A machine shop with a row of machine tools along one aisle wants a single six-axis robot to load them all. The arm is already chosen. It needs a straight floor track to carry it along the row as a seventh axis, driven by the robot's controller. Chips and coolant mist fall on the aisle.

The control cabinet stands on the left at mid-length and supplies power, signals and air. Beside the first half of the track, on the right, the shop wants a lane for a second set of moving tool hoses, delivered empty.

The maker is a steel fabricator. Its long-bed mill takes work up to 4.5 m, and it has no press tools.

| Target | Value |
|---|---|
| Volume | 50 tracks a year |
| Track length | 14 m, in a bay 15.5 m long |
| Floor width, with hose lane | 1.9 m at most |
| Travel in normal use | at least 11 m |
| Speed, acceleration | at least 0.75 m/s, 1 m/s² |
| Track axis supply | 220 V, 1 kW |
| Arm | 425 kg, reach 2,050 mm, 60 kg at the flange |
| Arm's foot, from axis 1 | M16 bolts 262 mm ahead, and 190 behind by 200 to each side; 12 mm dowels 200 behind by 110 to each side |
| Arm's mounting face | 550 mm above the floor at most |
| Lost motion along the track | 0.5 mm at most |
| Floor level error | ±20 mm |
| Heaviest lift on site | 1,250 kg |
| Overrun | caught at full speed at either end, without the controller |
| Safety | two-channel stop circuit, cell to EN ISO 10218-2 |
| Price without the arm | about €45,000 |

The designer's answer:

**1. What the arm asks of the track**

I allow 345 kg for the carriage. With the arm and payload, 345 + 425 + 60 = 830 kg moves, so 1 m/s² takes 830 N before friction.

The worst tipping onto one rail comes with the arm stretched across the track. From its link masses the moment is 9.81 × (80×0.63 + 70×1.08 + 30×1.55 + 10×2.04 + 60×2.17) = 3.2 kN·m.

**2. Two beams with a channel between them**

A single box beam with rails 350 mm apart would put 3.2 / 0.35 = 9.1 kN of tipping load on one rail, and the cables would need room outside it. Two beams with rails 680 mm apart halve that to 4.7 kN and leave a channel for the cables.

The arm's axis lies 300 mm from one pair of blocks and 680 mm from the other, so the near pair takes 69%. Tipping across the track puts 3.2 kN on its worse block; lengthways the same moment gives 3.2 / 0.98 / 2 = 1.6 kN. In the worst diagonal pose the block carries √(3.2² + 1.6²) = 3.6 kN from tipping, 1.7 kN of arm and payload weight and 0.8 kN of carriage, 6.1 kN in all. A size 30 flanged ball block is rated at 38.7 kN, which leaves room for the arm's own accelerations.

**3. A bed the mill and the hoist can take**

The bed is one 2 m section and three of 4 m, in S235. At an estimated 230 kg/m, a long section is at most 920 kg.

- Beams are 150 × 100 × 6 tube. Between feet 600 mm apart, 6.1 kN bends one by 6,100 × 600³ / (48 × 210,000 × 8.35×10⁶) = 0.016 mm.
- Price decides how the seats are made. Machining whole beam faces costs mill hours, so welded flats carry narrow rail and rack seats, and only these and the sections' joint faces are milled, after stress relief.
- Six M16 screws and two 12 mm dowels join each splice.
- Fifty feet stand on M20 screws with nuts above and below. The nuts allow 27 mm up and 47 mm down.

**4. Moving 830 kg with 1 kW**

A 50 mm ball screw 12.6 m long would whip below 100 rpm; with a 20 mm lead it would have to turn at 2,250 rpm for 0.75 m/s. A linear motor needs magnets along the whole bed, which the price rules out. A rack comes in 1 m lengths and one motor drives it.

The helical teeth are module 3, with the helix chosen so that the pitch is exactly 10 mm. A 25-tooth pinion then moves 250 mm a turn. The servo gives 3.2 N·m at 3,000 rpm:

| Reducer | Thrust | Speed |
|---|---|---|
| 10 to 1 | 740 N, too little | 1.25 m/s |
| 15 to 1 | 1,110 N | 0.83 m/s |
| 20 to 1 | 1,480 N | 0.63 m/s, too slow |

At 15 to 1, about 280 N is left for seals, chain and mesh. Peak torque is three times rated: 132 N·m at a reducer rated for 200, and 3.3 kN at the rack.

The reducer sits on its own plate under the carriage. M10 screws in 14 mm holes let it shift 2 mm either way; a push screw sets the mesh.

**5. Keeping chips off rails and rack**

Folded 2 mm covers stand over both rails. The carriage runs under them and the arm's adapter rises between them. Bellows would eat travel at both ends. A folded guard roofs the rack and leaves its teeth open to the pinion. A pump oils the four blocks and a felt wheel that wets the rack.

**6. Cables from mid-length**

Feeding at mid-length keeps the chain to 71 links of 100 mm. Seven lines rise from a socket plate under the left beam, through the channel floor and into the chain. When the carriage is at the near end, the upper run is about 6.4 m long and sags. Seven rollers catch it at 246 mm above the floor, level with the top of the lower run.

The hose lane is a folded trough 500 mm wide, 10 mm clear of the anchor plates.

**7. Catching an overrun**

Cams on the carriage trip a lever switch about 90 mm before the buffers. Each switch has two positively opening contacts, one for each stop channel. In the cabinet a safety relay without delay passes both channels to the safe torque off inputs of the track's amplifier, so no program stands between switch and motor. I allow 30 ms for the relay and 20 ms for the amplifier. At full speed that uses 0.833 × 50 = 42 mm of the 90 and leaves 48 mm for the lever's own travel. The gate and the emergency stops go through a second relay, because a carriage without torque would roll on toward whoever steps in. It has the amplifier brake first, which takes 0.833 / 3.98 = 0.21 s at peak thrust, and cuts the torque after 0.5 s. Neither relay is in the model yet: it leaves the cabinet out, and its wiring notes still put the gate in the switches' circuit. That must be changed before release.

At full speed the moving mass holds 830 × 0.833² / 2 = 288 J, or 144 J for each of two 200 J buffers. I take 11 kN a buffer, an estimate to be tested. Carried by the 12 mm end plate alone, that force would bend its upright to 11,000 × 157 / (157 × 12² / 6) = 460 MPa, past yield. Stop blocks therefore lead it into the rail strips.

**Making**

- Beams, cross members, flats, ledges and end brackets: sawn stock.
- Feet, soles, flanges and end plates: laser-cut plate, folded where needed.
- Covers, guards, trays and trough: laser-cut DC01, folded with ordinary tools, since there are no press tools.
- Carriage plate (40 mm) and robot adapter (39 mm): flame-cut; the carriage's seats are milled, the adapter is ground.
- Racks in C45 and pinion in 42CrMo4: teeth cut, hardened and ground where they fit.
- Bought: rails, blocks, servo with brake and encoder, reducer, chain, rollers, buffers, switches, pump, enclosure, sockets and fasteners.

**Assembly and service**

1. Weld, stress-relieve, machine and paint each section.
2. Fit the levelling feet, set the sections down, bolt the splices, level and anchor.
3. Lay the rails, then the channel trays with their rollers, then racks and guards. Rail and rack joints miss the bed's joints.
4. Fit switches and sockets, and slide on the blocks.
5. Build the drive onto the carriage plate, lower it beside the rack, push it into mesh and clamp it.
6. Add adapter, junction box, pump, chain and cables.
7. Fit stop blocks, end plates, buffers and covers.
8. Lay the trough, bolt on the arm, set zero and test both ends.

Covers come off a metre at a time. The motor lifts off upwards.

**Check against the brief**

- Volume, 50 a year: not shown. No piece needs a dedicated press tool, but the long-bed mill's hours for 200 sections a year have to be worked out.
- Length: met; 14 m bed, about 14.1 m over screw heads and chain loop. Near the ends the stretched arm reaches up to 1.7 m past the bed, more than the bay leaves, so the controller must limit it there. A program limit isn't enough to protect anyone standing past the bay: before release, the limits on reach, and the carriage position they follow, must be safety-rated.
- Width: met, 1.69 m.
- Travel: met, 12.64 m between buffers and about 12.46 m between switches.
- Speed: met, 0.83 m/s.
- Acceleration: met on rated thrust; friction to be tested.
- Supply: not shown. At its rating the motor's shaft gives 3.2 × 314 = 1,005 W, so with losses the amplifier draws over 1 kW at 220 V; short peaks draw more. The shop must say what the supply can give, or the amplifier's power must be limited.
- Driven by the robot's controller: not shown. The track's servo has its own amplifier; the arm's supplier must confirm that the controller can command it as a seventh axis.
- Arm, reach and payload: to be tested with the arm's accelerations and the tool's overhang. At rest the worst guide block carries 6.1 kN against 38.7 kN. At peak thrust the reducer's lower bearing sees about 12 kN from the overhung pinion, to be confirmed with its supplier.
- Arm's foot: the adapter matches the given pattern; check it against the arm's data sheet before drilling.
- Mounting face: met, 499 mm, or 519 mm with the bed raised 20 mm.
- Lost motion: to be tested. The mesh may have up to 0.3 mm, and the reducer adds its own.
- Floor error: met, +27 and −47 mm.
- Heaviest lift: met, about 920 kg.
- Overrun: to be tested. Each buffer takes 144 J of its 200 J if the switches have cut the drive; a motor still pushing would use up that reserve. The carriage covers the 90 mm from switch to buffer in 0.09 / 0.833 = 0.108 s, so the stop circuit must take the motor's torque away within 0.1 s, or sooner if the lever opens its contacts nearer the buffer; measure that distance and the time before release. Relay and amplifier are to be bought for 0.05 s together. Once torque is cut, only the buffers stop the carriage.
- Safety: missed so far. Both stop channels have contacts, but nothing safety-rated yet keeps the arm inside the bay near the ends. Two things have to be worked out: a safety-rated reading of the carriage's position, which the servo's encoder doesn't give, and limits on reach that follow it and allow for the arm's stopping distance and the tool's length. The model has neither. The two stop relays must also be added, and the gate moved out of the switches' circuit. After that the cell is to be tested.
- Price: not costed. Plain tube, narrow machined seats, one motor and folded covers serve it.

Trade-offs, of which the first two stay open:

- The channel is open above, so chips reach the chain and must be swept out. Either the chain's maker confirms it for chips and coolant, or the channel needs a cover.
- At the far buffer the chain's loop passes about 30 mm out through the end plate's notch. Keep that spot clear; it must lie inside the cell's fence or get a guard, and the model draws neither, though its notes put the track inside the fence.
- Stopping from full speed at peak thrust takes 0.833² / (2 × 3.98) = 87 mm, plus reaction time. With its torque cut the motor can't slow the carriage, and its brake is only made to hold, so the switches alone won't stop the carriage before the buffers.

design.py (build123d, millimetres) builds the pieces and their assembly, and ends with product, the parts list, where each made piece names the folder of its shop programs. Its other words: bodies: what moves as one, the first standing still; joins: how the copies of a body hold; joints: a tree, each at 0 in the pose drawn; stops: copies that meet at the end of a range; loops: pins that close a linkage; couples: gears, screws, belts and cables; followers: pushed along until they touch; cables: drawn only; order: each copy with the way it comes from, and how far; show: about six seconds of the product at work; stands: false if it is held, hung or bolted down; mounted: what a wall, door or bench holds; limp: a chain's hinge; in_place: wound, tied or threaded where it sits; carries: the load of its use; yearly: how many are made in a year; spec: the ratings, loads, sizes and flows of such a product; drives: what moves each axis; tools: tool points with their payload; unit: two parts of one bought reducer or screw. Part 1 of 3:

FILE: design.py
"""Seventh axis for an industrial robot: a 14 m floor track with rack drive, carrying a bought six-axis arm."""

import math

from build123d import *


# ---- Bed: x across, y along from the near end plate, z above the floor
SHORT, LONG = 2000, 4000
SECTIONS = [(0, SHORT), (SHORT, LONG), (SHORT + LONG, LONG), (SHORT + 2 * LONG, LONG)]  # start, length
BED_L = SHORT + 3 * LONG
MODULE = 2000  # length of the flats on the beams
SEAM = 0.5  # gap between neighbouring sheets
BEAM_W, BEAM_H, BEAM_WALL, BEAM_R = 100, 150, 6, 12
BEAM_OUT, BEAM_Z = 398, 187
BEAM_X, BEAM_TOP = BEAM_OUT - BEAM_W / 2, BEAM_Z + BEAM_H
CROSS_W, CROSS_H, CROSS_WALL, CROSS_R = 160, 80, 5, 10
CROSS_Z = BEAM_Z - CROSS_H
FLANGE_T, FLANGE_R, VENT_D = 18, 6, 30
EAR_X, EAR_Z = 480, (140, 282)
EAR_BOLTS = [(s * 442, z) for s in (-1, 1) for z in (175, 255)]
SPLICE_BOLTS = [(s * 230, 147) for s in (-1, 1)]
SPLICE_DOWELS, SPLICE_DOWEL_D = [(s * BEAM_X, 147) for s in (-1, 1)], 12
END_T, END_Z, END_R = 12, 105, 8
BODY_X, TOP_Z = 400, 505
NOTCH_X, NOTCH_Z, NOTCH_R = 243, 225, 45
FLAT_T, FLAT_OUT, SHELF_W, TOP_PLATE_W = 25, 393, 140, 90
FLAT_TOP = BEAM_TOP + FLAT_T
GUSSET_W, GUSSET_H, GUSSET_T, GUSSET_PITCH, GUSSETS = 42, 58, 8, 350, 6

# ---- Feet
FEET = {SHORT: (4, 520), LONG: (7, 600)}  # pairs on a section, pitch
FOOT_L, FOOT_W, FOOT_H, FOOT_T, FOOT_BEND = 170, 98, 152, 8, 10
FOOT_Z, FOOT_TOE, FOOT_CREST = 85, 32, 22
SOLE_T = 20
LEVEL_X, LEVEL_PITCH, LEVEL_L = 450, 70, 150
ANCHOR_PLATE, ANCHOR_PLATE_X, ANCHOR_PLATE_R = (180, 200, 20), 500, 15
ANCHOR_X, ANCHOR_PITCH, ANCHOR_TOP = 560, 150, 58

# ---- Guides: profile rail and flanged block, size 30
RAIL_X, RAIL_Z, RAIL_L = 340, 382, 2800
RAIL_W, RAIL_H, RAIL_WAIST, RAIL_PITCH, RAIL_SINK = 28, 26, 20.5, 80, 12
STRIP_W, STRIP_H = 50, 25
BLOCK_W, BLOCK_H, BLOCK_L, BLOCK_STEEL_L, BLOCK_BODY_W, BLOCK_FLANGE, BLOCK_GAP = 90, 42, 98, 70, 58, 16, 6
BLOCK_HOLES = (72, 52)
NIPPLE_L, NIPPLE_Z = 8, 33
END_RAIL_L = RAIL_L - RAIL_PITCH  # leaves the strip's last thread to the stop block
BUFFER_D, BUFFER_L, BUFFER_Z, BUFFER_THREAD_L = 60, 80, 439, 28
STOP_S, STOP_H, STOP_TENON, STOP_GRIP, STOP_DOWEL_Y, STOP_DOWEL_DEPTH = 50, 88, 6, 39, 16, 17
STOP_NEWTONS = 11000

# ---- Rack and pinion: module 3, helix 19 deg 31' 42", 10 mm from tooth to tooth
GEAR_M, TOOTH_PITCH, PRESSURE_ANGLE, BACKLASH = 3, 10, 20, 0.3  # the most backlash allowed, the teeth are hobbed to half of it
HELIX = math.degrees(math.acos(math.pi * GEAR_M / TOOTH_PITCH))
RACK_L, RACK_GAP, RACK_S, RACK_LINE = 1000, 0.4, 29, 26
RACK_BACK_X, RACK_Z = -273, 357
RACK_HOLE_X, RACK_HOLE_PITCH, RACK_SINK, RACK_PIN_END, RACK_PIN_D = 10, 125, 9, 125, 8
PINION_TEETH, PINION_W, PINION_L, PINION_HUB_D, PINION_Z = 25, 31, 54, 54, 356
PINION_R = PINION_TEETH * TOOTH_PITCH / (2 * math.pi)
FELT_TEETH, FELT_W = 18, 30
FELT_R = FELT_TEETH * TOOTH_PITCH / (2 * math.pi)
GUARD_L, GUARD_T, GUARD_X, GUARD_H, GUARD_SCREW_X, GUARD_SCREW_PITCH = 1000, 2, (-313, -292, -240), 33, -305, 800

# ---- Covers
COVER_L, COVER_T, COVER_H, COVER_W, COVER_CHAMFER, COVER_LIP = 1000, 2, 240, 82, 12, 12
COVER_NOTCH = (20, 19)  # clears the ears of the splice flanges
COVER_SCREW_Z, COVER_SCREW_PITCH = 280, 435
TOP_SCREW_X, TOP_SCREW_END = (330, 364), 25
BRACKET_W, BRACKET_T, BRACKET_BEND, BRACKET_TIP_X = 80, 5, 15, 321
END_BRACKET, END_SCREW_X, END_SCREW_Z = (64, 40, 30, 5), (337, 372), 483

# ---- Channel floor and chain rollers
LEDGE_W, LEDGE_T, LEDGE_X = 40, 6, 268
TRAY_START, TRAY_L, END_TRAY_L, TRAY_W, TRAY_H, TRAY_T, TRAY_SCREW_END = 100, 800, 200, 592, 72, 3, 30
TRAYS, ROLLER_TRAYS, FEED_TRAY = 17, range(2, 8), 8
TRAY_Z = BEAM_Z + LEDGE_T
FLOOR_Z = TRAY_Z + TRAY_T
ROLLER_D, ROLLER_L, ROLLER_AXLE_D, ROLLER_H, ROLLER_Y = 32, 190, 12, 34, -70
CRADLE_W, CRADLE_L, CRADLE_H, CRADLE_T, CRADLE_SCREWS = 200, 66, 60, 3, (150, 48)  # the cheeks guide the chain

# ---- Trough on the floor beside the near half, empty; a second chain for the tool's lines would run in it
TROUGHS, TROUGH_L, TROUGH_W, TROUGH_H, TROUGH_LIP, TROUGH_T = 4, 1600, 500, 120, 15, 2
TROUGH_X, TROUGH_START = 850, 482
GUIDE_L, GUIDE_W, GUIDE_H, GUIDE_X, GUIDE_Y, GUIDE_HOLE_PITCH = 1200, 45, 65, (0, 100), 100, 500
NAIL_D, NAIL_HEAD, NAIL_HEAD_H = 6, 15, 3

# ---- Carriage: y from the arm's first axis
CARRIAGE_Y = 6080
PLATE_W, PLATE_Y, PLATE_T, PLATE_R, SEAT = 776, (-360, 740), 40, 20, 2
BLOCK_TOP = RAIL_Z + BLOCK_H
PLATE_Z = BLOCK_TOP - SEAT
DECK_Z = PLATE_Z + PLATE_T
BLOCK_Y, BLOCK_SINK, BLOCK_SEAT_L = (-300, 680), 11, 120
OIL_HOLE_Y, OIL_HOLE_D = (-222, 602), 14
WELL_D = 280
ADAPTER_W, ADAPTER_Y, ADAPTER_T, ADAPTER_R = 540, (-310, 280), 39, 30
ADAPTER_Z = DECK_Z - SEAT
ROBOT_Z = ADAPTER_Z + ADAPTER_T
ADAPTER_SCREWS, ADAPTER_SINK = [(s * 225, y) for s in (-1, 1) for y in (-200, -40, 120)], 17
ADAPTER_DOWELS, DOWEL_D = [(-180, -120), (180, 40)], 12
ROBOT_BOLTS, ROBOT_DOWELS = [(0, -262), (-200, 190), (200, 190)], [(-110, 200), (110, 200)]  # to be checked against the arm's data sheet
PINION_AT = (RACK_BACK_X + RACK_LINE + PINION_R, 400)
FELT_AT = (RACK_BACK_X + RACK_LINE + FELT_R, 505)
WINDOW, WINDOW_Y = (136, 196), 430
DRIVE_PLATE, DRIVE_PLATE_Y, DRIVE_SCREWS = (140, 280, 20), 430, (110, 240)
DRIVE_PLATE_Z = BLOCK_TOP - DRIVE_PLATE[2]
HOOD, HOOD_AT, HOOD_T, HOOD_FOOT, HOOD_TONGUE = (78, 198, 75), (-197, 447), 2, 20, 12
PUSH_BLOCK, PUSH_X, PUSH_SCREW_PITCH = (20, 70, 20), -105, 46
CAM, CAM_X, CAM_RAMP, CAM_TIP, CAM_SCREW_PITCH = (30, 300, 30), 150, 45, 3, 70
CAM_LEAD = 90  # ahead of the plate: the lever is 54 degrees over before the buffer is reached
CAM_Y = (PLATE_Y[0] - CAM_LEAD + CAM[1] / 2, PLATE_Y[1] + CAM_LEAD - CAM[1] / 2)
TRAVEL = (STOP_S + BUFFER_L - CARRIAGE_Y - PLATE_Y[0], BED_L - STOP_S - BUFFER_L - CARRIAGE_Y - PLATE_Y[1])

# ---- Drive: planetary reducer of frame 115, servo of frame 80, key DIN 6885 A 10 x 8
RATIO, MOTOR_NM, MOTOR_RPM, EFFICIENCY, ACCELERATION = 15, 3.2, 3000, 0.92, 1000
REDUCER_S, REDUCER_FLANGE, REDUCER_D, REDUCER_H, REDUCER_SPIGOT, REDUCER_PCD = 115, 14, 112, 146, 110, 130
SHAFT_D, SHAFT_END = 32, 65
KEY, KEY_Z, KEY_SUNK, KEYWAY_TO = (10, 8, 40), 364, 5, 19.3
END_WASHER_D, END_WASHER_T = 45, 6
MOTOR_S, MOTOR_FLANGE, MOTOR_L, MOTOR_SPIGOT, MOTOR_PCD, MOTOR_SHAFT_D, MOTOR_SHAFT_L = 80, 10, 190, 70, 90, 19, 35
MOTOR_PLUG_Z, MOTOR_PLUG_Y, CLAMP_SCREW = (128, 172), 72, (14.5, -6, 128)
MOTOR_Z = BLOCK_TOP + REDUCER_H
AXLE_D, AXLE_AF, AXLE_THREAD_L, AXLE_COLLAR_L, AXLE_JOURNAL_L, OIL_BORE, OIL_DEPTH = 12, 19, 20, 17, 31, 4.2, 48

# ---- Energy chain, wiring and oil
CHAIN_X, CHAIN_W, CHAIN_H, CHAIN_PITCH, CHAIN_BAND, CHAIN_BAR, CHAIN_PIN_D = -130, 160, 50, 100, 10, 5, 16
PIN_PLAY = 0.5  # degrees
LINK_WAIST = (28, 72)  # between these the side plates have their full thickness
LOWER_LINKS, BENT_PINS, UPPER_LINKS = 31, 5, 36
LINKS, LINK_ANGLE = LOWER_LINKS + BENT_PINS - 1 + UPPER_LINKS, 180 / BENT_PINS
CHAIN_MOVING_Y, CHAIN_SCREW_PITCH = 700, 126
CHAIN_FIXED_Y = CARRIAGE_Y + CHAIN_MOVING_Y + (UPPER_LINKS - LOWER_LINKS) * CHAIN_PITCH
CHAIN_TOP_Z = FLOOR_Z + CHAIN_PITCH / math.tan(math.radians(LINK_ANGLE / 2))  # underside of the upper run
Z_BRACKET_Y, Z_BRACKET_T, Z_SCREW_Y, Z_SCREW_PITCH = (566, 606, 674), 4, 580, 110
LANES, CABLE_BEND = {"arm power": -46, "arm signals": -26, "air": -10, "earth": -1, "servo power": 10, "encoder": 28, "signals": 46}, 50
LINE_D = {"arm power": 15, "arm signals": 9, "air": 8, "earth": 5, "servo power": 11, "encoder": 9, "signals": 9}
RELIEF = (112, 20, 40)  # cable clamp in each end of the chain
FEED_HOLE, FEED_HOLE_Y = (180, 270), 7060
SOCKET_PLATE, SOCKET_PLATE_Y, SOCKET_PLATE_Z, SOCKET_Z = (310, 160, 8), 7060, 80, 120
SOCKETS = {"signals": 6945, "encoder": 6981, "servo power": 7017, "air": 7048, "arm signals": 7079, "arm power": 7115, "near limit": 7147, "far limit": 7175}
SOCKET_THREAD = {name: 16 if name == "air" or "limit" in name else 25 for name in SOCKETS}
BED_EARTH, DECK_EARTH, EARTH_RISER_Y = (6975, 93), (-115, 450), 7034
LUG_T, LUG_L, LUG_WIRE_Z = 1, 26.5, 2.8
BOX, BOX_AT, BOX_T, BOX_CORNER, BOX_FIXING = (160, 240, 80), (140, 595), 3, (34, 20), (110, 220)
LID_H, LID_GRIP, LID_SCREWS, LID_THREAD_L = 20, 8, (140, 220), 15
GLAND_Z, SIDE_GLANDS = 38, {"servo power": -80, "encoder": -40, "signals": 0, "motor": 40, "motor encoder": 80}
TERMINALS, TERMINAL_SCREW_PITCH, TERMINAL_Z, TERMINAL_RAIL_T = (44, 168, 45), 184, 13, 2
DECK_GRIP = 4  # thickness of every foot that is screwed to the carriage's top
PUMP, PUMP_AT, PUMP_FIXING, PUMP_PLUG_L = (100, 76, 285), (235, 408), (124, 50), 12
MANIFOLD, MANIFOLD_AT, MANIFOLD_SCREW_PITCH = (40, 70, 22), (210, 322), 54
SENSOR_AT, SENSOR_BRACKET, SENSOR_SCREW_Y, SENSOR_L = (272, 762), (36, 100, 4), (697, 725), 100
FLAG_TOP, FLAG_TIP_X, FLAG_W, FLAG_T = 385, 255, 50, 3

# ---- Limit switches
SWITCH_X, SWITCH_Y, SWITCH_Z, LEVER_L, LEVER_ROLLER_D = 162, 158, 341, 70, 18
SWITCH_BODY, SWITCH_MIDDLE = (31, 30, 45), 19
SWITCH_HOLES = [(SWITCH_MIDDLE + x, -12) for x in (-10, 10)]  # two M4, EN 50047
HANGER_T, HANGER_L, HANGER_SCREWS = 8, 70, (44, 72)

# ---- Arm: x forward, y to its left
A2_X, A2_Z, LOWER_ARM_L, A4_Z, UPPER_ARM_L, FLANGE_L = 175, 495, 900, 175, 960, 135
ARM_BASE_H, ARM_FOOT_H, A4_X = 160, 32, 242
A2, A3, A5 = -30, 62, 58
ARM_TAIL, ARM_PLUGS, ARM_PLUG_Z, ARM_PLUG_L = 416, (-90, -50, -15), 95, 24
HOSE_D, HOSE_Y, HOSE_ELBOWS, ELBOW_H = 22, -345, (200, 810), 40
BASE_ROWS = [(ARM_FOOT_H, -270, 300, -262, 262, 130), (85, -252, 270, -252, 252, 185), (140, -232, 232, -232, 232, 228)]
CHEEK_ROWS = [(30, -170, 200, -135, 150, 115), (130, -110, 280, -95, 105, 70), (230, -60, 335, -90, 62, 45), (334, -35, 380, -88, 44, 30)]
LOWER_ARM_ROWS = [(40, -155, 155, -280, -112, 55), (250, -124, 124, -294, -124, 55), (450, -104, 104, -296, -135, 52), (650, -96, 96, -294, -143, 50), (880, -116, 116, -280, -146, 48)]
HOUSE_ROWS = [(-160, -122, 170, 10, 300, 70), (0, -128, 185, -30, 312, 90), (140, -131, 155, 20, 310, 118), (A4_X - 2, -130, 130, 45, 305, 128)]
FORK_ROWS = [(400, -56, 56, -56, 56, 54), (480, -82, 82, -66, 66, 50), (560, -110, 110, -74, 74, 40), (640, -115, 115, -78, 78, 32), (UPPER_ARM_L - A4_X, -114, 114, -78, 78, 30)]

# ---- Standard fasteners
PITCH = {4: 0.7, 5: 0.8, 6: 1, 8: 1.25, 10: 1.5, 12: 1.75, 16: 2, 20: 2.5}
CLEAR = {4: 4.5, 5: 5.5, 6: 6.6, 8: 9, 10: 11, 12: 13.5, 16: 17.5, 20: 22}
CAP_HEAD = {4: (7, 3), 5: (8.5, 4), 6: (10, 5), 8: (13, 6), 10: (16, 8), 12: (18, 10), 16: (24, 14)}  # ISO 4762: head, key
BUTTON_HEAD = {4: (7.6, 2.2, 2.5), 5: (9.5, 2.75, 3), 6: (10.5, 3.3, 4)}  # ISO 7380: head, height, key
HEXAGON = {6: (10, 4, 5.2), 8: (13, 5.3, 6.8), 16: (24, 10, 14.8), 20: (30, 12.5, 18)}  # ISO 4017 and 4032: flats, head, nut
WASHER = {6: (6.4, 12, 1.6), 16: (17, 30, 3)}  # ISO 7089: bore, outside, thickness
LARGE_WASHER, THICK_WASHER = (6.4, 18, 1.6), (10.5, 25, 4)  # ISO 7093 M6, DIN 7349 M10
SPRING_WASHER, WEDGE_WASHER = (6.1, 11.8, 1.6), (13, 19.5, 2.5)  # DIN 127 M6, DIN 25201 M12
LOCK_NUT = {5: (8, 4.7, 6.2), 6: (10, 5.2, 7)}  # ISO 7040: flats, hexagon, height
DOWEL_TIGHT = 0.02  # the hole that holds a dowel is reamed so much under size
SUNK_HEAD = 11.2  # ISO 10642 M5
SHEET_HOLE = 6.5  # M5 through folded sheet

UP = (Align.CENTER, Align.CENTER, Align.MIN)
DOWN = (Align.CENTER, Align.CENTER, Align.MAX)
SIDES = (-1, 1)


# ==== Helpers

def row(count, pitch):
    return [(k - (count - 1) / 2) * pitch for k in range(count)]


def grid(pitches, at=(0, 0)):
    return [(at[0] + x, at[1] + y) for x in row(2, pitches[0]) for y in row(2, pitches[1])]


def square_on(circle, at=(0, 0)):
    return grid((circle / math.sqrt(2),) * 2, at)


def mirrored(half):
    return half + [(-x, z) for x, z in reversed(half)]


def corners(sketch, points):
    return [v for v in sketch.vertices() if any(math.dist((v.X, v.Y), p) < 0.01 for p in points)]


def folded(line, t, r):
    """Section of a sheet of thickness t along a middle line, with inside bend radius r."""
    points = [Vector(*p) for p in line]
    ways = [(b - a).normalized() for a, b in zip(points, points[1:])]
    normals = [Vector(-w.Y, w.X) for w in ways]
    mitres = [normals[0], *[(a + b) / (1 + a.dot(b)) for a, b in zip(normals, normals[1:])], normals[-1]]
    left, right = ([tuple(p + m * (s * t / 2))[:2] for p, m in zip(points, mitres)] for s in (1, -1))
    with BuildSketch() as section:
        Polygon(*right, *reversed(left), align=None)
        for k in range(1, len(points) - 1):
            inner, outer = (left, right) if ways[k - 1].cross(ways[k]).Z > 0 else (right, left)
            fillet(corners(section, [inner[k]]), r)
            fillet(corners(section, [outer[k]]), r + t)
    return section.sketch


def blind(d, depth):
    """A drilled hole down from z = 0, with its 140 degree point."""
    with BuildPart() as hole:
        with BuildSketch(Plane.XZ):
            Polygon((0, 0), (0, -depth - d / 2 * math.tan(math.radians(20))), (d / 2, -depth), (d / 2, 0), align=None)
        revolve(axis=Axis.Z)
    return hole.part


def tapped(d, depth):
    """A blind thread down from z = 0, drilled two pitches deeper."""
    with BuildPart() as hole:
        add(blind(round(d - PITCH[d], 1), depth + 2 * PITCH[d]))
        Cylinder(d / 2, depth, align=DOWN)
    return hole.part


def reamed(d, depth, tight=DOWEL_TIGHT):
    """A blind dowel hole down from z = 0, with a lead-in."""
    with BuildPart() as hole:
        add(blind(d - 0.2, depth + 2))
        Cylinder((d - tight) / 2, depth, align=DOWN)
        Cone(d / 2, d / 2 + 0.5, 0.5, align=DOWN)
    return hole.part


def hexagon(flats, height):
    with BuildPart() as prism:
        Cylinder(flats * 0.578, height, align=UP)
        chamfer(prism.edges().filter_by(GeomType.CIRCLE), flats * 0.06)
        with BuildSketch():
            RegularPolygon(flats / 2, 6, major_radius=False)
        extrude(amount=height, mode=Mode.INTERSECT)
    return prism.part


def turned(*profile):
    """A body of revolution about z from (radius, z) corners."""
    with BuildPart() as body:
        with BuildSketch(Plane.XZ):
            Polygon(*profile, align=None)
        revolve(axis=Axis.Z)
    return body.part


def lofted(rows, plane=Plane.XY):
    """A smooth body through rounded sections: place along the normal, two spans, corner radius."""
    with BuildPart() as body:
        for along, u0, u1, v0, v1, r in rows:
            with BuildSketch(plane.offset(along)):
                with Locations(((u0 + u1) / 2, (v0 + v1) / 2)):
                    RectangleRounded(u1 - u0, v1 - v0, r)
        loft()
    return body.part


def helical_wheel(teeth, width):
    """Left-hand involute wheel from z = 0; at half its width a tooth points along +x."""
    r = teeth * TOOTH_PITCH / (2 * math.pi)
    pressure = math.atan(math.tan(math.radians(PRESSURE_ANGLE)) / math.cos(math.radians(HELIX)))
    base, root, tip = r * math.cos(pressure), r - 1.25 * GEAR_M, r + GEAR_M
    twist = width * math.tan(math.radians(HELIX)) / r

    def point(radius, tooth, side):
        roll = math.acos(min(base / radius, 1))
        half = (TOOTH_PITCH / 2 - BACKLASH) / (2 * r) + math.tan(pressure) - pressure - math.tan(roll) + roll
        angle = twist / 2 + 2 * math.pi * tooth / teeth + side * half
        return radius * math.cos(angle), radius * math.sin(angle)

    radii = [base + (tip - base) * (k / 5) ** 1.5 for k in range(6)]
    with BuildSketch() as section:
        with BuildLine():
            for k in range(teeth):
                for side in SIDES:
                    Line(point(root, k, side), point(base, k, side))
                    Spline(*[point(radius, k, side) for radius in radii])
                ThreePointArc(point(tip, k, -1), point(tip, k, 0), point(tip, k, 1))
                ThreePointArc(point(root, k, 1), point(root, k + 0.5, 0), point(root, k + 1, -1))
        make_face()
    return Solid.extrude_linear_with_rotation(section.face(), (0, 0, 0), (0, 0, width), -math.degrees(twist))


# ==== Hole patterns that two pieces share

BRACKET_HOLES = [y + s * (COVER_L / 2 - TOP_SCREW_END) for y in row(2, COVER_L) for s in SIDES]
GUARD_HOLES = [y + dy for y in row(2, GUARD_L) for dy in row(2, GUARD_SCREW_PITCH)]
SHELF_PINS = [s * y for s in SIDES for y in (RACK_L / 2 - RACK_PIN_END, RACK_L / 2 + RACK_PIN_END, RACK_L - RACK_PIN_END)]
STOP_DOWELS = [(0, y) for y in row(2, MODULE - 2 * STOP_DOWEL_Y)]
HANGER_HOLES = [s * (MODULE / 2 - SWITCH_Y) + dy for s in SIDES for dy in HANGER_SCREWS]
TRAY_Y = [TRAY_START + (k + 0.5) * TRAY_L for k in range(TRAYS)]
TRAY_END = TRAY_START + TRAYS * TRAY_L
TRAY_HOLES = row(2, TRAY_L - 2 * TRAY_SCREW_END)
TRAY_SCREW_Y = [y + dy for y in TRAY_Y for dy in TRAY_HOLES] + [TRAY_END + TRAY_SCREW_END]
CRADLE_HOLES = grid(CRADLE_SCREWS, (CHAIN_X, ROLLER_Y))
CHAIN_HOLES = [(CHAIN_X + x, CHAIN_FIXED_Y - CHAIN_PITCH / 2 - TRAY_Y[FEED_TRAY]) for x in row(2, CHAIN_SCREW_PITCH)]
TROUGH_HOLES = [(x, GUIDE_Y + y) for x in GUIDE_X for y in row(3, GUIDE_HOLE_PITCH)]
BLOCKS = [(s * RAIL_X, y) for s in SIDES for y in BLOCK_Y]
BLOCK_SCREWS = [p for at in BLOCKS for p in grid(BLOCK_HOLES, at)]
OIL_HOLES = [(s * RAIL_X, y) for s in SIDES for y in OIL_HOLE_Y]
DRIVE_HOLES = grid(DRIVE_SCREWS, (PINION_AT[0], DRIVE_PLATE_Y))
HOOD_SCREW_PITCH = HOOD[1] + HOOD_FOOT + 2 * HOOD_T
HOOD_HOLES = [(HOOD_AT[0] - PINION_AT[0], HOOD_AT[1] - PINION_AT[1] + y) for y in row(2, HOOD_SCREW_PITCH)]
PUSH_HOLES = [(PUSH_X, PINION_AT[1] + y) for y in row(2, PUSH_SCREW_PITCH)]
CAM_HOLES = [(CAM_X, y + dy) for y in CAM_Y for dy in row(2, CAM_SCREW_PITCH)]
Z_HOLES = [(CHAIN_X + x, Z_SCREW_Y) for x in row(2, Z_SCREW_PITCH)]
SENSOR_HOLES = [(SENSOR_AT[0], y) for y in SENSOR_SCREW_Y]
BOX_HOLES, PUMP_HOLES = grid(BOX_FIXING, BOX_AT), grid(PUMP_FIXING, PUMP_AT)
MANIFOLD_HOLES = [(MANIFOLD_AT[0], MANIFOLD_AT[1] + y) for y in row(2, MANIFOLD_SCREW_PITCH)]
FOOT_HOLES = Z_HOLES + SENSOR_HOLES + BOX_HOLES + PUMP_HOLES
DECK_HOLES = FOOT_HOLES + MANIFOLD_HOLES + [DECK_EARTH]
TAP_DEPTH = {5: 13, 6: 16, 8: 18, 16: 28}
RAIL_TAP_DEPTH, RACK_TAP_DEPTH, RACK_PIN_DEPTH, DOWEL_DEPTH = 13, 13, 12, 15


def beam_holes(length):
    return [y + dy for y in row(length // COVER_L, COVER_L) for dy in row(3, COVER_SCREW_PITCH)]


def ledge_holes(length):
    start = next(y for y, size in SECTIONS if size == length)
    return [y - start - length / 2 for y in TRAY_SCREW_Y if start < y < start + length]


# ==== Welded bed
# Seats are drawn and programmed piece by piece; the maker cuts them in one set-up on the stress-relieved section

def beam(length):
    with BuildPart() as tube:
        with BuildSketch(Plane.XZ):
            RectangleRounded(BEAM_W, BEAM_H, BEAM_R)
            RectangleRounded(BEAM_W - 2 * BEAM_WALL, BEAM_H - 2 * BEAM_WALL, BEAM_R - BEAM_WALL, mode=Mode.SUBTRACT)
        extrude(amount=length / 2 - FLANGE_T, both=True)
        with BuildSketch(Plane.YZ.offset(BEAM_W / 2)):  # M5 for the covers
            with Locations(*[(y, COVER_SCREW_Z - BEAM_Z - BEAM_H / 2) for y in beam_holes(length)]):
                Circle(5 / 2)
        extrude(amount=-BEAM_WALL, mode=Mode.SUBTRACT)
    return tube.part


def make_short_beam():
    return beam(SHORT)


def make_long_beam():
    return beam(LONG)


def make_cross_member():
    with BuildPart() as tube:
        with BuildSketch(Plane.YZ):
            RectangleRounded(CROSS_W, CROSS_H, CROSS_R)
            RectangleRounded(CROSS_W - 2 * CROSS_WALL, CROSS_H - 2 * CROSS_WALL, CROSS_R - CROSS_WALL, mode=Mode.SUBTRACT)
        extrude(amount=BEAM_OUT, both=True)
    return tube.part


def make_splice_flange():
    """Lies flat, the milled joint face on top; y is the height above the floor."""
    inner = BEAM_OUT - BEAM_W
    half = [(BEAM_OUT, CROSS_Z), (BEAM_OUT, EAR_Z[0]), (EAR_X, EAR_Z[0]), (EAR_X, EAR_Z[1]), (BEAM_OUT, EAR_Z[1]), (BEAM_OUT, BEAM_TOP), (inner, BEAM_TOP), (inner, BEAM_Z)]
    with BuildPart() as flange:
        with BuildSketch() as outline:
            Polygon(*mirrored(half), align=None)
            fillet(corners(outline, mirrored(half[:4])), FLANGE_R)
            with Locations(*EAR_BOLTS, *SPLICE_BOLTS):
                Circle(CLEAR[16] / 2, mode=Mode.SUBTRACT)
            with Locations(*[(s * BEAM_X, BEAM_Z + BEAM_H / 2) for s in SIDES]):  # vents for the beams
                Circle(VENT_D / 2, mode=Mode.SUBTRACT)
        extrude(amount=-FLANGE_T)
        for place, tight in zip(SPLICE_DOWELS, (0, DOWEL_TIGHT)):  # each flange holds one dowel and takes its mate's
            with Locations(place):
                CounterSinkHole((SPLICE_DOWEL_D - tight) / 2, SPLICE_DOWEL_D / 2 + 0.5, counter_sink_angle=90)
    return flange.part


def make_rack_shelf():
    """On the left beam; x runs inward from its outer edge, z = 0 is its top."""
    back, seat = FLAT_OUT + RACK_BACK_X, RACK_Z - FLAT_TOP
    with BuildPart() as shelf:
        with BuildSketch(Plane.XZ):
            Polygon((0, -FLAT_T), (SHELF_W, -FLAT_T), (SHELF_W, seat), (back, seat), (back, 0), (0, 0), align=None)
        extrude(amount=MODULE / 2, both=True)
        with Locations(*[(back + RACK_HOLE_X, y, seat) for y in row(MODULE // RACK_HOLE_PITCH, RACK_HOLE_PITCH)]):
            add(tapped(8, RACK_TAP_DEPTH), mode=Mode.SUBTRACT)
        with Locations(*[(back + RACK_HOLE_X, y, seat) for y in SHELF_PINS]):
            add(reamed(RACK_PIN_D, RACK_PIN_DEPTH), mode=Mode.SUBTRACT)
        with Locations(*[(FLAT_OUT + GUARD_SCREW_X, y, 0) for y in GUARD_HOLES]):
            add(tapped(5, TAP_DEPTH[5]), mode=Mode.SUBTRACT)
        with Locations(*[Location((0, y, -FLAT_T / 2), (0, -90, 0)) for y in BRACKET_HOLES]):
            add(tapped(5, TAP_DEPTH[5]), mode=Mode.SUBTRACT)
    return shelf.part


def make_top_plate():
    """On the right beam; x = 0 is its outer edge, z = 0 its top."""
    with BuildPart() as plate:
        Box(TOP_PLATE_W, MODULE, FLAT_T, align=(Align.MAX, Align.CENTER, Align.MAX))
        with Locations(*[Location((0, y, -FLAT_T / 2), (0, 90, 0)) for y in BRACKET_HOLES]):
            add(tapped(5, TAP_DEPTH[5]), mode=Mode.SUBTRACT)
        with Locations(*[Location((-TOP_PLATE_W, y, -FLAT_T / 2), (0, -90, 0)) for y in HANGER_HOLES]):
            add(tapped(5, TAP_DEPTH[5]), mode=Mode.SUBTRACT)
    return plate.part


def make_rail_strip():
    """The rail's seat is z = 0, its shoulder on the +x side."""
    low = FLAT_TOP - RAIL_Z
    with BuildPart() as strip:
        with BuildSketch(Plane.XZ):
            Polygon((-STRIP_W / 2, low), (STRIP_W / 2, low), (STRIP_W / 2, low + STRIP_H), (RAIL_W / 2, low + STRIP_H), (RAIL_W / 2, 0), (-STRIP_W / 2, 0), align=None)
        extrude(amount=MODULE / 2, both=True)
        with GridLocations(0, RAIL_PITCH, 1, MODULE // RAIL_PITCH):
            add(tapped(8, RAIL_TAP_DEPTH), mode=Mode.SUBTRACT)
        with Locations(*STOP_DOWELS):  # any strip may lie at an end of the bed
            add(reamed(DOWEL_D, RAIL_TAP_DEPTH), mode=Mode.SUBTRACT)
    return strip.part


def make_shelf_gusset():
    with BuildPart() as gusset:
        with BuildSketch():
            Polygon((0, 0), (0, -GUSSET_H), (GUSSET_T / 2, -GUSSET_H), (GUSSET_W, -GUSSET_T / 2), (GUSSET_W, 0), align=None)
        extrude(amount=GUSSET_T / 2, both=True)
    return gusset.part


def ledge(length):
    with BuildPart() as flat:
        Box(LEDGE_W, length - 2 * FLANGE_T, LEDGE_T, align=DOWN)
        with Locations(*[(0, y) for y in ledge_holes(length)]):
            Hole(5 / 2)
    return flat.part


def make_short_ledge():
    return ledge(SHORT)


def make_long_ledge():
    return ledge(LONG)


def make_foot():
    """Back and two sloping ribs, folded from one plate; the back closes a cross member."""
    y = (FOOT_L - FOOT_T) / 2
    with BuildPart() as foot:
        with BuildSketch():
            add(folded([(FOOT_W, -y), (FOOT_T / 2, -y), (FOOT_T / 2, y), (FOOT_W, y)], FOOT_T, FOOT_BEND))
        extrude(amount=FOOT_H)
        with BuildSketch(Plane.XZ):
            Polygon((FOOT_W, FOOT_TOE), (FOOT_W, FOOT_H), (FOOT_CREST, FOOT_H), align=None)
        extrude(amount=FOOT_L, both=True, mode=Mode.SUBTRACT)
    return foot.part


def make_sole():
    with BuildPart() as sole:
        with BuildSketch() as outline:
            with Locations((FOOT_T, 0)):
                Rectangle(FOOT_W - FOOT_T, FOOT_L - 2 * FOOT_T, align=(Align.MIN, Align.CENTER))
            fillet(outline.vertices().group_by(Axis.X)[0], FOOT_BEND + 1)
            with Locations(*[(LEVEL_X - BEAM_OUT, y) for y in row(2, LEVEL_PITCH)]):
                Circle(CLEAR[20] / 2, mode=Mode.SUBTRACT)
        extrude(amount=SOLE_T)
    return sole.part


def make_socket_plate():
    with BuildPart() as plate:
        with BuildSketch():
            RectangleRounded(*SOCKET_PLATE[:2], 10, align=(Align.CENTER, Align.MIN))
            for name, y in SOCKETS.items():  # M25 and M16 x 1.5
                with Locations((SOCKET_PLATE_Y - y, SOCKET_Z - SOCKET_PLATE_Z)):
                    Circle(SOCKET_THREAD[name] / 2, mode=Mode.SUBTRACT)
            with Locations((SOCKET_PLATE_Y - BED_EARTH[0], BED_EARTH[1] - SOCKET_PLATE_Z)):  # M6 for the earth lead
                Circle(6 / 2, mode=Mode.SUBTRACT)
        extrude(amount=SOCKET_PLATE[2])
    return plate.part


# ==== Screwed to the bed

def make_anchor_plate():
    with BuildPart() as plate:
        with BuildSketch():
            RectangleRounded(*ANCHOR_PLATE[:2], ANCHOR_PLATE_R)
            with Locations(*[(ANCHOR_X - ANCHOR_PLATE_X, y) for y in row(2, ANCHOR_PITCH)]):
                Circle(CLEAR[16] / 2, mode=Mode.SUBTRACT)
            with Locations(*[(LEVEL_X - ANCHOR_PLATE_X, y) for y in row(2, LEVEL_PITCH)]):
                Circle(20 / 2, mode=Mode.SUBTRACT)
        extrude(amount=ANCHOR_PLATE[2])
    return plate.part


def make_end_plate():
    """Lies flat; y is the height above the floor."""
    half = [(BODY_X, END_Z), (BODY_X, EAR_Z[0]), (EAR_X, EAR_Z[0]), (EAR_X, EAR_Z[1]), (BODY_X, EAR_Z[1]), (BODY_X, TOP_Z), (NOTCH_X, TOP_Z), (NOTCH_X, NOTCH_Z)]
    with BuildPart() as plate:
        with BuildSketch() as outline:
            Polygon(*mirrored(half), align=None)
            fillet(corners(outline, mirrored(half[-2:])), NOTCH_R)
            fillet(corners(outline, mirrored(half[:-2])), END_R)
            with Locations(*EAR_BOLTS, *[(s * RAIL_X, BUFFER_Z) for s in SIDES]):
                Circle(CLEAR[16] / 2, mode=Mode.SUBTRACT)
            with Locations(*[(s * x, END_SCREW_Z) for s in SIDES for x in END_SCREW_X]):
                Circle(CLEAR[5] / 2, mode=Mode.SUBTRACT)
        extrude(amount=END_T)
    return plate.part


def make_stop_block():
    """Leads the buffer's blow into the rail strip: a dowel takes the thrust, a screw the tilt."""
    with BuildPart() as block:
        with BuildSketch(Plane.XZ):
            Polygon(*mirrored([(RAIL_W / 2, 0), (RAIL_W / 2, STOP_TENON), (STOP_S / 2, STOP_TENON), (STOP_S / 2, STOP_H)]), align=None)
        extrude(amount=-STOP_S)
        with Locations((0, RAIL_PITCH / 2, STOP_H)):
            CounterBoreHole(CLEAR[8] / 2, 14 / 2, STOP_H - STOP_GRIP)
        with Locations(Location((0, STOP_DOWEL_Y, 0), (180, 0, 0))):
            add(reamed(DOWEL_D, STOP_DOWEL_DEPTH, tight=0), mode=Mode.SUBTRACT)
        with Locations(Location((0, 0, BUFFER_Z - RAIL_Z), (90, 0, 0))):
            Hole(CLEAR[16] / 2)
    return block.part


def rack(length):
    """Right-hand helical rack: its back on x = 0, its seat on z = 0."""
    flank = math.tan(math.radians(PRESSURE_ANGLE)) / math.cos(math.radians(HELIX))
    lean = math.tan(math.radians(HELIX))
    gap = [(x, TOOTH_PITCH / 4 + (x - RACK_LINE) * flank) for x in (RACK_S + 1, RACK_LINE - 1.25 * GEAR_M)]
    with BuildPart() as bar:
        Box(RACK_S, length - RACK_GAP, RACK_S, align=(Align.MIN, Align.CENTER, Align.MIN))
        with Locations(*[(RACK_HOLE_X, y, RACK_S) for y in row(length // RACK_HOLE_PITCH, RACK_HOLE_PITCH)]):
            CounterBoreHole(CLEAR[8] / 2, 14 / 2, RACK_SINK)
        with Locations(*[(RACK_HOLE_X, y, RACK_S) for y in row(2, length - 2 * RACK_PIN_END)]):
            CounterSinkHole(RACK_PIN_D / 2, RACK_PIN_D / 2 + 0.5, counter_sink_angle=90)
        with BuildSketch(Plane.XY.offset(-1)):
            with Locations(*[(0, y - (RACK_S / 2 + 1) * lean) for y in row(length // TOOTH_PITCH + 2, TOOTH_PITCH)]):
                Polygon(*gap, *[(x, -y) for x, y in reversed(gap)], align=None)
        extrude(amount=(RACK_S + 2) * math.hypot(1, lean), dir=Vector(0, lean, 1).normalized(), mode=Mode.SUBTRACT)
    return bar.part


def make_rack():
    return rack(RACK_L)


def make_half_rack():
    return rack(RACK_L // 2)


def make_rack_guard():
    foot, web, edge = (x - GUARD_SCREW_X for x in GUARD_X)
    with BuildPart() as guard:
        with BuildSketch(Plane.XZ):
            add(folded([(foot, GUARD_T / 2), (web, GUARD_T / 2), (web, GUARD_H - GUARD_T / 2), (edge, GUARD_H - GUARD_T / 2)], GUARD_T, GUARD_T))
        extrude(amount=(GUARD_L - SEAM) / 2, both=True)
        with GridLocations(0, GUARD_SCREW_PITCH, 1, 2):
            Hole(CLEAR[5] / 2)
    return guard.part


def make_rail_cover():
    """The right-hand way round; the origin is the corner of its outer and top faces."""
    m = COVER_T / 2
    line = [(-m, -COVER_H), (-m, -m - COVER_CHAMFER), (-m - COVER_CHAMFER, -m), (-COVER_W, -m), (-COVER_W - COVER_LIP, -m - COVER_LIP)]
    with BuildPart() as cover:
        with BuildSketch(Plane.XZ):
            add(folded(line, COVER_T, COVER_T))
        extrude(amount=(COVER_L - SEAM) / 2, both=True)
        with BuildSketch(Plane.YZ):
            with Locations(*[(y, COVER_SCREW_Z - TOP_Z) for y in row(3, COVER_SCREW_PITCH)]):
                Circle(SHEET_HOLE / 2)
            with Locations(*[(y, -COVER_H) for y in row(2, COVER_L)]):
                RectangleRounded(2 * COVER_NOTCH[0], 2 * COVER_NOTCH[1], 2)
        extrude(amount=-COVER_T, mode=Mode.SUBTRACT)
        with Locations(*[(x - BODY_X, y) for x in TOP_SCREW_X for y in row(2, COVER_L - 2 * TOP_SCREW_END)]):
            Hole(SHEET_HOLE / 2)
    return cover.part


def make_cover_bracket():
    """Carries the joint of two covers; the origin is the corner of its outer and top faces."""
    m, top = BRACKET_T / 2, TOP_Z - COVER_T
    with BuildPart() as bracket:
        with BuildSketch(Plane.XZ):
            add(folded([(-m, BEAM_TOP + 1 - top), (-m, -m), (BRACKET_TIP_X - BEAM_OUT, -m)], BRACKET_T, BRACKET_BEND))
        extrude(amount=BRACKET_W / 2, both=True)
        with Locations(*[(x - BEAM_OUT, s * TOP_SCREW_END) for x in TOP_SCREW_X for s in SIDES]):
            Hole(5 / 2)
        with Locations(*[Location((0, s * TOP_SCREW_END, FLAT_TOP - FLAT_T / 2 - top), (0, 90, 0)) for s in SIDES]):
            CounterSinkHole(CLEAR[5] / 2, SUNK_HEAD / 2, counter_sink_angle=90)
    return bracket.part


def end_bracket(hand):
    """An angle that ties the last cover to the end plate."""
    length, leg, drop, wall = END_BRACKET
    middle = BRACKET_TIP_X + length / 2
    with BuildPart() as angle:
        with BuildSketch(Plane.YZ):
            Polygon((0, 0), (leg, 0), (leg, wall), (wall, wall), (wall, drop), (0, drop), align=None)
        extrude(amount=length / 2, both=True)
        with Locations(*[(hand * (x - middle), TOP_SCREW_END) for x in TOP_SCREW_X]):
            Hole(5 / 2)
        with Locations(*[Location((hand * (x - middle), 0, TOP_Z - COVER_T - END_SCREW_Z), (90, 0, 0)) for x in END_SCREW_X]):
            Hole(5 / 2)
    return angle.part


def make_left_end_bracket():
    return end_bracket(1)


def make_right_end_bracket():
    return end_bracket(-1)


def tray(length, screws):
    x = (TRAY_W - TRAY_T) / 2
    with BuildPart() as sheet:
        with BuildSketch(Plane.XZ):
            add(folded([(-x, TRAY_H), (-x, TRAY_T / 2), (x, TRAY_T / 2), (x, TRAY_H)], TRAY_T, TRAY_T))
        extrude(amount=(length - SEAM) / 2, both=True)
        with Locations(*[(s * LEDGE_X, y) for s in SIDES for y in screws]):
            Hole(SHEET_HOLE / 2)
    return sheet.part


def make_floor_tray():
    return tray(TRAY_L, TRAY_HOLES)


def make_end_tray():
    return tray(END_TRAY_L, [TRAY_SCREW_END - END_TRAY_L / 2])


def make_roller_tray():
    with BuildPart() as sheet:
        add(make_floor_tray())
        with Locations(*CRADLE_HOLES):
            Hole(CLEAR[5] / 2)
    return sheet.part


def make_feed_tray():
    with BuildPart() as sheet:
        add(make_roller_tray())
        with Locations(*CHAIN_HOLES):
            Hole(CLEAR[6] / 2)
        with BuildSketch():
            with Locations((CHAIN_X, FEED_HOLE_Y - TRAY_Y[FEED_TRAY])):
                RectangleRounded(*FEED_HOLE, 20)
        extrude(amount=TRAY_T, mode=Mode.SUBTRACT)
    return sheet.part


def make_roller_bracket():
    x = (CRADLE_W - CRADLE_T) / 2
    with BuildPart() as bracket:
        with BuildSketch(Plane.XZ):
            add(folded([(-x, CRADLE_H), (-x, CRADLE_T / 2), (x, CRADLE_T / 2), (x, CRADLE_H)], CRADLE_T, CRADLE_T))
        extrude(amount=CRADLE_L / 2, both=True)
        fillet(bracket.edges().filter_by(Axis.X).group_by(Axis.Z)[-1], 25)
        with GridLocations(*CRADLE_SCREWS, 2, 2):
            Hole(CLEAR[5] / 2)
        with Locations(Location((0, 0, ROLLER_H), (0, 90, 0))):
            Hole(CLEAR[6] / 2)
    return bracket.part


def make_trough():
    m, x = TROUGH_T / 2, TROUGH_W / 2 - TROUGH_LIP
    with BuildPart() as trough:
        with BuildSketch(Plane.XZ):
            add(folded(mirrored([(TROUGH_W / 2, TROUGH_H - m), (x, TROUGH_H - m), (x, m)]), TROUGH_T, TROUGH_T))
        extrude(amount=(TROUGH_L - SEAM) / 2, both=True)
        with Locations(*TROUGH_HOLES):
            Hole(CLEAR[NAIL_D] / 2)
    return trough.part


def make_trough_end():
    with BuildPart() as wall:
        Box(TROUGH_W, TROUGH_H, TROUGH_T, align=(Align.CENTER, Align.MIN, Align.MIN))
        fillet(wall.edges().filter_by(Axis.Z), TROUGH_T)
    return wall.part


def make_chain_guide():
    m, x = TROUGH_T / 2, GUIDE_W / 2
    with BuildPart() as guide:
        with BuildSketch(Plane.XZ):
            add(folded([(-x, m), (x - m, m), (x - m, GUIDE_H)], TROUGH_T, TROUGH_T))
        extrude(amount=GUIDE_L / 2, both=True)
        fillet(guide.edges().filter_by(Axis.X).group_by(Axis.Z)[-1], 8)
        with GridLocations(0, GUIDE_HOLE_PITCH, 1, 3):
            Hole(CLEAR[NAIL_D] / 2)
    return guide.part


def make_switch_bracket():
    """The origin is the switch lever's pivot."""
    wall, back = FLAT_OUT - TOP_PLATE_W - SWITCH_X, SWITCH_BODY[1] / 2
    low, step, high = -46, BEAM_TOP + 3 - SWITCH_Z, FLAT_TOP - SWITCH_Z
    m = HANGER_T / 2
    with BuildPart() as bracket:
        with BuildSketch(Plane.XY.offset(low)):
            add(folded([(0, back + m), (wall - m, back + m), (wall - m, back + HANGER_L)], HANGER_T, 1.5 * HANGER_T))
        extrude(amount=high - low)
        with BuildSketch(Plane.XZ):
            Polygon((2 * SWITCH_MIDDLE, low), (wall, low), (wall, step), (wall - 30, step), align=None)
        extrude(amount=2 * HANGER_L, both=True, mode=Mode.SUBTRACT)
        with Locations(*[Location((x, back, z), (90, 0, 0)) for x, z in SWITCH_HOLES]):
            Hole(4 / 2)
        with Locations(*[Location((wall, y, high - FLAT_T / 2), (0, 90, 0)) for y in HANGER_SCREWS]):
            Hole(CLEAR[5] / 2)
    return bracket.part


def make_home_flag():
    """The origin lies between its screws, on the top plate's inner edge."""
    m, top = FLAG_T / 2, FLAG_TOP - FLAT_TOP + FLAT_T / 2
    with BuildPart() as flag:
        with BuildSketch(Plane.XZ):
            add(folded([(-m, -9), (-m, top - m), (FLAG_TIP_X - FLAT_OUT + TOP_PLATE_W, top - m)], FLAG_T, FLAG_T))
        extrude(amount=FLAG_W / 2, both=True)
        with Locations(*[Location((0, y, 0), (0, 90, 0)) for y in row(2, HANGER_SCREWS[1] - HANGER_SCREWS[0])]):
            Hole(CLEAR[5] / 2)
    return flag.part


# ==== Carriage

BLOCK_SEATS = [(x0, x1, y0, y1)  # open to the plate's corners; the left pair's inner edge is the datum
               for x0, x1 in ((-PLATE_W, BLOCK_W / 2 - RAIL_X), (RAIL_X - BLOCK_W / 2 - 20, PLATE_W))
               for y0, y1 in ((PLATE_Y[0] - BLOCK_SEAT_L, PLATE_Y[0] + BLOCK_SEAT_L), (PLATE_Y[1] - BLOCK_SEAT_L, PLATE_Y[1] + BLOCK_SEAT_L))]
DRIVE_SEAT = (*[PINION_AT[0] + x for x in row(2, DRIVE_PLATE[0] + 12)], *[DRIVE_PLATE_Y + y for y in row(2, DRIVE_PLATE[1] + 12)])
ADAPTER_SEAT = (*row(2, ADAPTER_W + 6), ADAPTER_Y[0] - 3, ADAPTER_Y[1] + 3)
SEAT_R = 10


def carriage_blank():
    with BuildPart() as plate:
        with BuildSketch():
            with Locations((0, sum(PLATE_Y) / 2)):
                RectangleRounded(PLATE_W, PLATE_Y[1] - PLATE_Y[0], PLATE_R)
            Circle(WELL_D / 2, mode=Mode.SUBTRACT)
            with Locations((PINION_AT[0], WINDOW_Y)):
                RectangleRounded(*WINDOW, PLATE_R, mode=Mode.SUBTRACT)
        extrude(amount=-PLATE_T)
    return plate.part


def make_carriage_plate():
    """z = 0 is its top; seats are milled into both faces."""
    with BuildPart() as plate:
        add(carriage_blank())
        for z, seats in ((-SEAT, [ADAPTER_SEAT]), (-PLATE_T, [DRIVE_SEAT, *BLOCK_SEATS])):
            with BuildSketch(Plane.XY.offset(z)):
                for x0, x1, y0, y1 in seats:
                    with Locations(((x0 + x1) / 2, (y0 + y1) / 2)):
                        RectangleRounded(x1 - x0, y1 - y0, SEAT_R)
            extrude(amount=SEAT, mode=Mode.SUBTRACT)
        with Locations(*BLOCK_SCREWS):
            CounterBoreHole(CLEAR[10] / 2, 18 / 2, BLOCK_SINK)
        with Locations(*OIL_HOLES, *DRIVE_HOLES):  # the reducer plate shifts in these to set the backlash
            Hole(OIL_HOLE_D / 2)
        with Locations(*ADAPTER_SCREWS):
            Hole(16 / 2)
        with Locations(*[(x, y, -SEAT) for x, y in ADAPTER_DOWELS]):
            add(reamed(DOWEL_D, DOWEL_DEPTH), mode=Mode.SUBTRACT)
        with Locations(*DECK_HOLES):
            add(tapped(6, TAP_DEPTH[6]), mode=Mode.SUBTRACT)
        with Locations(*[Location((x, y, -PLATE_T), (180, 0, 0)) for x, y in PUSH_HOLES + CAM_HOLES]):
            add(tapped(8, TAP_DEPTH[8]), mode=Mode.SUBTRACT)
    return plate.part


def adapter_blank():
    with BuildPart() as plate:
        with BuildSketch():
            with Locations((0, sum(ADAPTER_Y) / 2)):
                RectangleRounded(ADAPTER_W, ADAPTER_Y[1] - ADAPTER_Y[0], ADAPTER_R)
            Circle(WELL_D / 2, mode=Mode.SUBTRACT)
        extrude(amount=-ADAPTER_T)
    return plate.part


def make_robot_adapter():
    """z = 0 is the robot's mounting face."""
    with BuildPart() as plate:
        add(adapter_blank())
        with Locations(*ADAPTER_SCREWS):
            CounterBoreHole(CLEAR[16] / 2, 26 / 2, ADAPTER_SINK)
        with Locations(*ROBOT_BOLTS):
            Hole(16 / 2)
        with Locations(*ROBOT_DOWELS):
            add(reamed(DOWEL_D, DOWEL_DEPTH), mode=Mode.SUBTRACT)
        with Locations(*[Location((x, y, -ADAPTER_T), (180, 0, 0)) for x, y in ADAPTER_DOWELS]):
            add(reamed(DOWEL_D, DOWEL_DEPTH, tight=0), mode=Mode.SUBTRACT)
    return plate.part


def make_reducer_plate():
    """The origin is the middle of the reducer's seat."""
    middle = (0, DRIVE_PLATE_Y - PINION_AT[1])
    with BuildPart() as plate:
        with Locations(middle):
            Box(*DRIVE_PLATE, align=DOWN)
        CounterSinkHole(REDUCER_SPIGOT / 2, REDUCER_SPIGOT / 2 + 1, counter_sink_angle=90)
        with Locations(*square_on(REDUCER_PCD)):
            Hole(8 / 2)
        with Locations(*grid(DRIVE_SCREWS, middle)):
            Hole(10 / 2)
        with Locations((FELT_AT[0] - PINION_AT[0], FELT_AT[1] - PINION_AT[1])):
            Hole(AXLE_D / 2)
        with Locations(*HOOD_HOLES):
            Hole(5 / 2)
    return plate.part


def make_pinion_guard():
    """Hangs under the reducer plate, open only toward the rack."""
    width, length, height = HOOD
    m, relief = HOOD_T / 2, 2 * HOOD_T + 1
    with BuildPart() as guard:
        with BuildSketch(Plane.YZ.offset(-width / 2 - HOOD_TONGUE)):
            add(folded(mirrored([(length / 2 + HOOD_FOOT, height - m), (length / 2 - m, height - m), (length / 2 - m, m)]), HOOD_T, HOOD_T))
        extrude(amount=width + HOOD_TONGUE - relief)
        with Locations((-width / 2, 0, height + RACK_Z - DRIVE_PLATE_Z - 4)):  # clears the rack and its guard
            Box(HOOD_TONGUE, 2 * length, height, align=(Align.MAX, Align.CENTER, Align.MIN), mode=Mode.SUBTRACT)
        with BuildSketch(Plane.XZ):
            add(folded([(-width / 2 - HOOD_TONGUE, m), (width / 2 - m, m), (width / 2 - m, height - 1)], HOOD_T, HOOD_T))
        extrude(amount=length / 2 - relief, both=True)
        with GridLocations(0, HOOD_SCREW_PITCH, 1, 2):
            Hole(SHEET_HOLE / 2)
    return guard.part


def make_push_block():
    with BuildPart() as block:
        Box(*PUSH_BLOCK, align=UP)
        with GridLocations(0, PUSH_SCREW_PITCH, 1, 2):
            Hole(CLEAR[8] / 2)
        with Locations(Location((0, 0, PUSH_BLOCK[2] / 2), (0, 90, 0))):
            Hole(8 / 2)
    return block.part


def make_switch_cam():
    width, length, height = CAM
    with BuildPart() as cam:
        with BuildSketch(Plane.YZ):
            Polygon(*mirrored([(length / 2, 0), (length / 2, CAM_TIP), (length / 2 - CAM_RAMP, height)]), align=None)
        extrude(amount=width / 2, both=True)
        with Locations(*[(0, y, height) for y in row(2, CAM_SCREW_PITCH)]):
            CounterBoreHole(CLEAR[8] / 2, 14 / 2, RACK_SINK)
    return cam.part


def make_pinion():
    with BuildPart() as pinion:
        add(helical_wheel(PINION_TEETH, PINION_W))
        Cylinder(PINION_HUB_D / 2, PINION_L, align=UP)
        chamfer(pinion.edges().sort_by(Axis.Z)[-1], 1)
        r = SHAFT_D / 2
        add(turned((0, 0), (r + 1, 0), (r, 1), (r, PINION_L - 1), (r + 1, PINION_L), (0, PINION_L)), mode=Mode.SUBTRACT)
        Box(KEYWAY_TO, KEY[0], PINION_L, align=(Align.MIN, Align.CENTER, Align.MIN), mode=Mode.SUBTRACT)  # keyway DIN 6885
    return pinion.part


def make_end_washer():
    with BuildPart() as washer:
        Cylinder(END_WASHER_D / 2, END_WASHER_T, align=UP)
        chamfer(washer.edges().sort_by(Axis.Z)[-1], 1)
        Hole(CLEAR[12] / 2)
    return washer.part


def make_felt_axle():
    """M12 above the hexagon, the journal below it; oil runs down the middle and out by a cross hole."""
    r, end = AXLE_D / 2, -AXLE_COLLAR_L - AXLE_JOURNAL_L
    with BuildPart() as axle:
        add(turned((0, end), (r - 0.5, end), (r, end + 0.5), (r, 0), (r - 1.2, 0), (r - 1.2, 4), (r, 4), (r, AXLE_THREAD_L - 1), (r - 1, AXLE_THREAD_L), (0, AXLE_THREAD_L)))
        with BuildSketch():
            RegularPolygon(AXLE_AF / 2, 6, major_radius=False)
        extrude(amount=-AXLE_COLLAR_L)
        with Locations((0, 0, AXLE_THREAD_L)):
            add(tapped(5, 6), mode=Mode.SUBTRACT)
            add(blind(OIL_BORE, OIL_DEPTH), mode=Mode.SUBTRACT)
        with Locations(Location((0, 0, AXLE_THREAD_L - OIL_DEPTH + OIL_BORE), (90, 0, 0))):
            Hole(OIL_BORE / 2)
        with Locations(Location((0, 0, end), (180, 0, 0))):
            add(tapped(6, 10), mode=Mode.SUBTRACT)
    return axle.part

def make_chain_bracket():
    """A Z from the carriage's top up to the chain's moving end; the origin lies between its foot screws."""
    toe, web, tip = (y - Z_SCREW_Y for y in Z_BRACKET_Y)
    m, top = Z_BRACKET_T / 2, CHAIN_TOP_Z - DECK_Z
    with BuildPart() as bracket:
        with BuildSketch(Plane.YZ):
            add(folded([(toe, m), (web, m), (web, top - m), (tip, top - m)], Z_BRACKET_T, Z_BRACKET_T))
        extrude(amount=CHAIN_W / 2, both=True)
        with GridLocations(Z_SCREW_PITCH, 0, 2, 1):
            Hole(CLEAR[6] / 2)
        with Locations(*[(x, CHAIN_MOVING_Y - CHAIN_PITCH / 2 - Z_SCREW_Y) for x in row(2, CHAIN_SCREW_PITCH)]):
            Hole(CLEAR[6] / 2)
    return bracket.part


def make_sensor_bracket():
    width, length, thick = SENSOR_BRACKET
    with BuildPart() as bracket:
        with BuildSketch():
            with Locations((0, (width - length) / 2)):
                RectangleRounded(width, length, 6)
            Circle(18.5 / 2, mode=Mode.SUBTRACT)  # for an M18 sensor
            with Locations(*[(0, y - SENSOR_AT[1]) for y in SENSOR_SCREW_Y]):
                SlotCenterToCenter(8, CLEAR[6], rotation=90, mode=Mode.SUBTRACT)
        extrude(amount=thick)
    return bracket.part


# ==== Bought units

def rail_section(play):
    w, n, h = RAIL_W / 2 + play, RAIL_WAIST / 2 + play, RAIL_H
    with BuildSketch() as section:
        Polygon(*mirrored([(w, 0), (w, 12), (n, 15), (n, 18), (w, 21), (w, h - 1 + play), (w - 1, h + play)]), align=None)
    return section.sketch


def rail(length):
    with BuildPart() as bar:
        with BuildSketch(Plane.XZ):
            add(rail_section(0))
        extrude(amount=length / 2, both=True)
        with Locations(*[(0, y, RAIL_H) for y in row(length // RAIL_PITCH, RAIL_PITCH)]):
            CounterBoreHole(CLEAR[8] / 2, 14 / 2, RAIL_SINK)
    return bar.part


def make_rail():
    return rail(RAIL_L)


def make_end_rail():
    return rail(END_RAIL_L)


def make_ball_block():
    with BuildPart() as block:
        with Locations((0, 0, BLOCK_H)):
            Box(BLOCK_BODY_W, BLOCK_STEEL_L, BLOCK_H - BLOCK_GAP, align=DOWN)
            Box(BLOCK_W, BLOCK_STEEL_L, BLOCK_FLANGE, align=DOWN)
        chamfer(block.edges().filter_by(Axis.Y).group_by(Axis.Z)[-1], 0.5)
        with Locations((0, 0, BLOCK_GAP)):  # end caps and wipers
            Box(BLOCK_BODY_W - 2, BLOCK_L - 4, BLOCK_H - BLOCK_GAP - 2, align=UP)
            Box(BLOCK_BODY_W - 6, BLOCK_L, BLOCK_H - BLOCK_GAP - 4, align=UP)
        with Locations(Location((0, BLOCK_L / 2, NIPPLE_Z), (-90, 0, 0))):  # oil fitting
            Cylinder(4, NIPPLE_L, align=UP)
        with BuildSketch(Plane.XZ):
            add(rail_section(0.05))
        extrude(amount=BLOCK_L, both=True, mode=Mode.SUBTRACT)
        with Locations(*[(x, y, BLOCK_H) for x, y in grid(BLOCK_HOLES)]):
            Hole(10 / 2, BLOCK_FLANGE)
    return block.part


def make_buffer():
    with BuildPart() as buffer:
        Cylinder(BUFFER_D / 2, BUFFER_L, align=UP)
        fillet(buffer.edges().sort_by(Axis.Z)[-1], 8)
        Cylinder(16 / 2, BUFFER_THREAD_L, align=UP, mode=Mode.SUBTRACT)
    return buffer.part


def ring(bore, outside, width):
    with BuildPart() as body:
        Cylinder(outside / 2, width, align=UP)
        Hole(bore / 2)
        chamfer(body.edges().filter_by(GeomType.CIRCLE), 0.5)
    return body.part


def make_roller():
    with BuildPart() as roller:
        with Locations((0, 0, -ROLLER_L / 2)):
            add(ring(ROLLER_AXLE_D + 0.1, ROLLER_D, ROLLER_L))
    return roller.part


def make_roller_axle():
    r, end = ROLLER_AXLE_D / 2, CRADLE_W / 2 - CRADLE_T
    half = [(0, end - 14), (3, end - 14), (3, end), (r + 2, end), (r + 2, ROLLER_L / 2 + 0.1), (r, ROLLER_L / 2 + 0.1)]
    return turned(*[(x, -z) for x, z in half], *reversed(half))
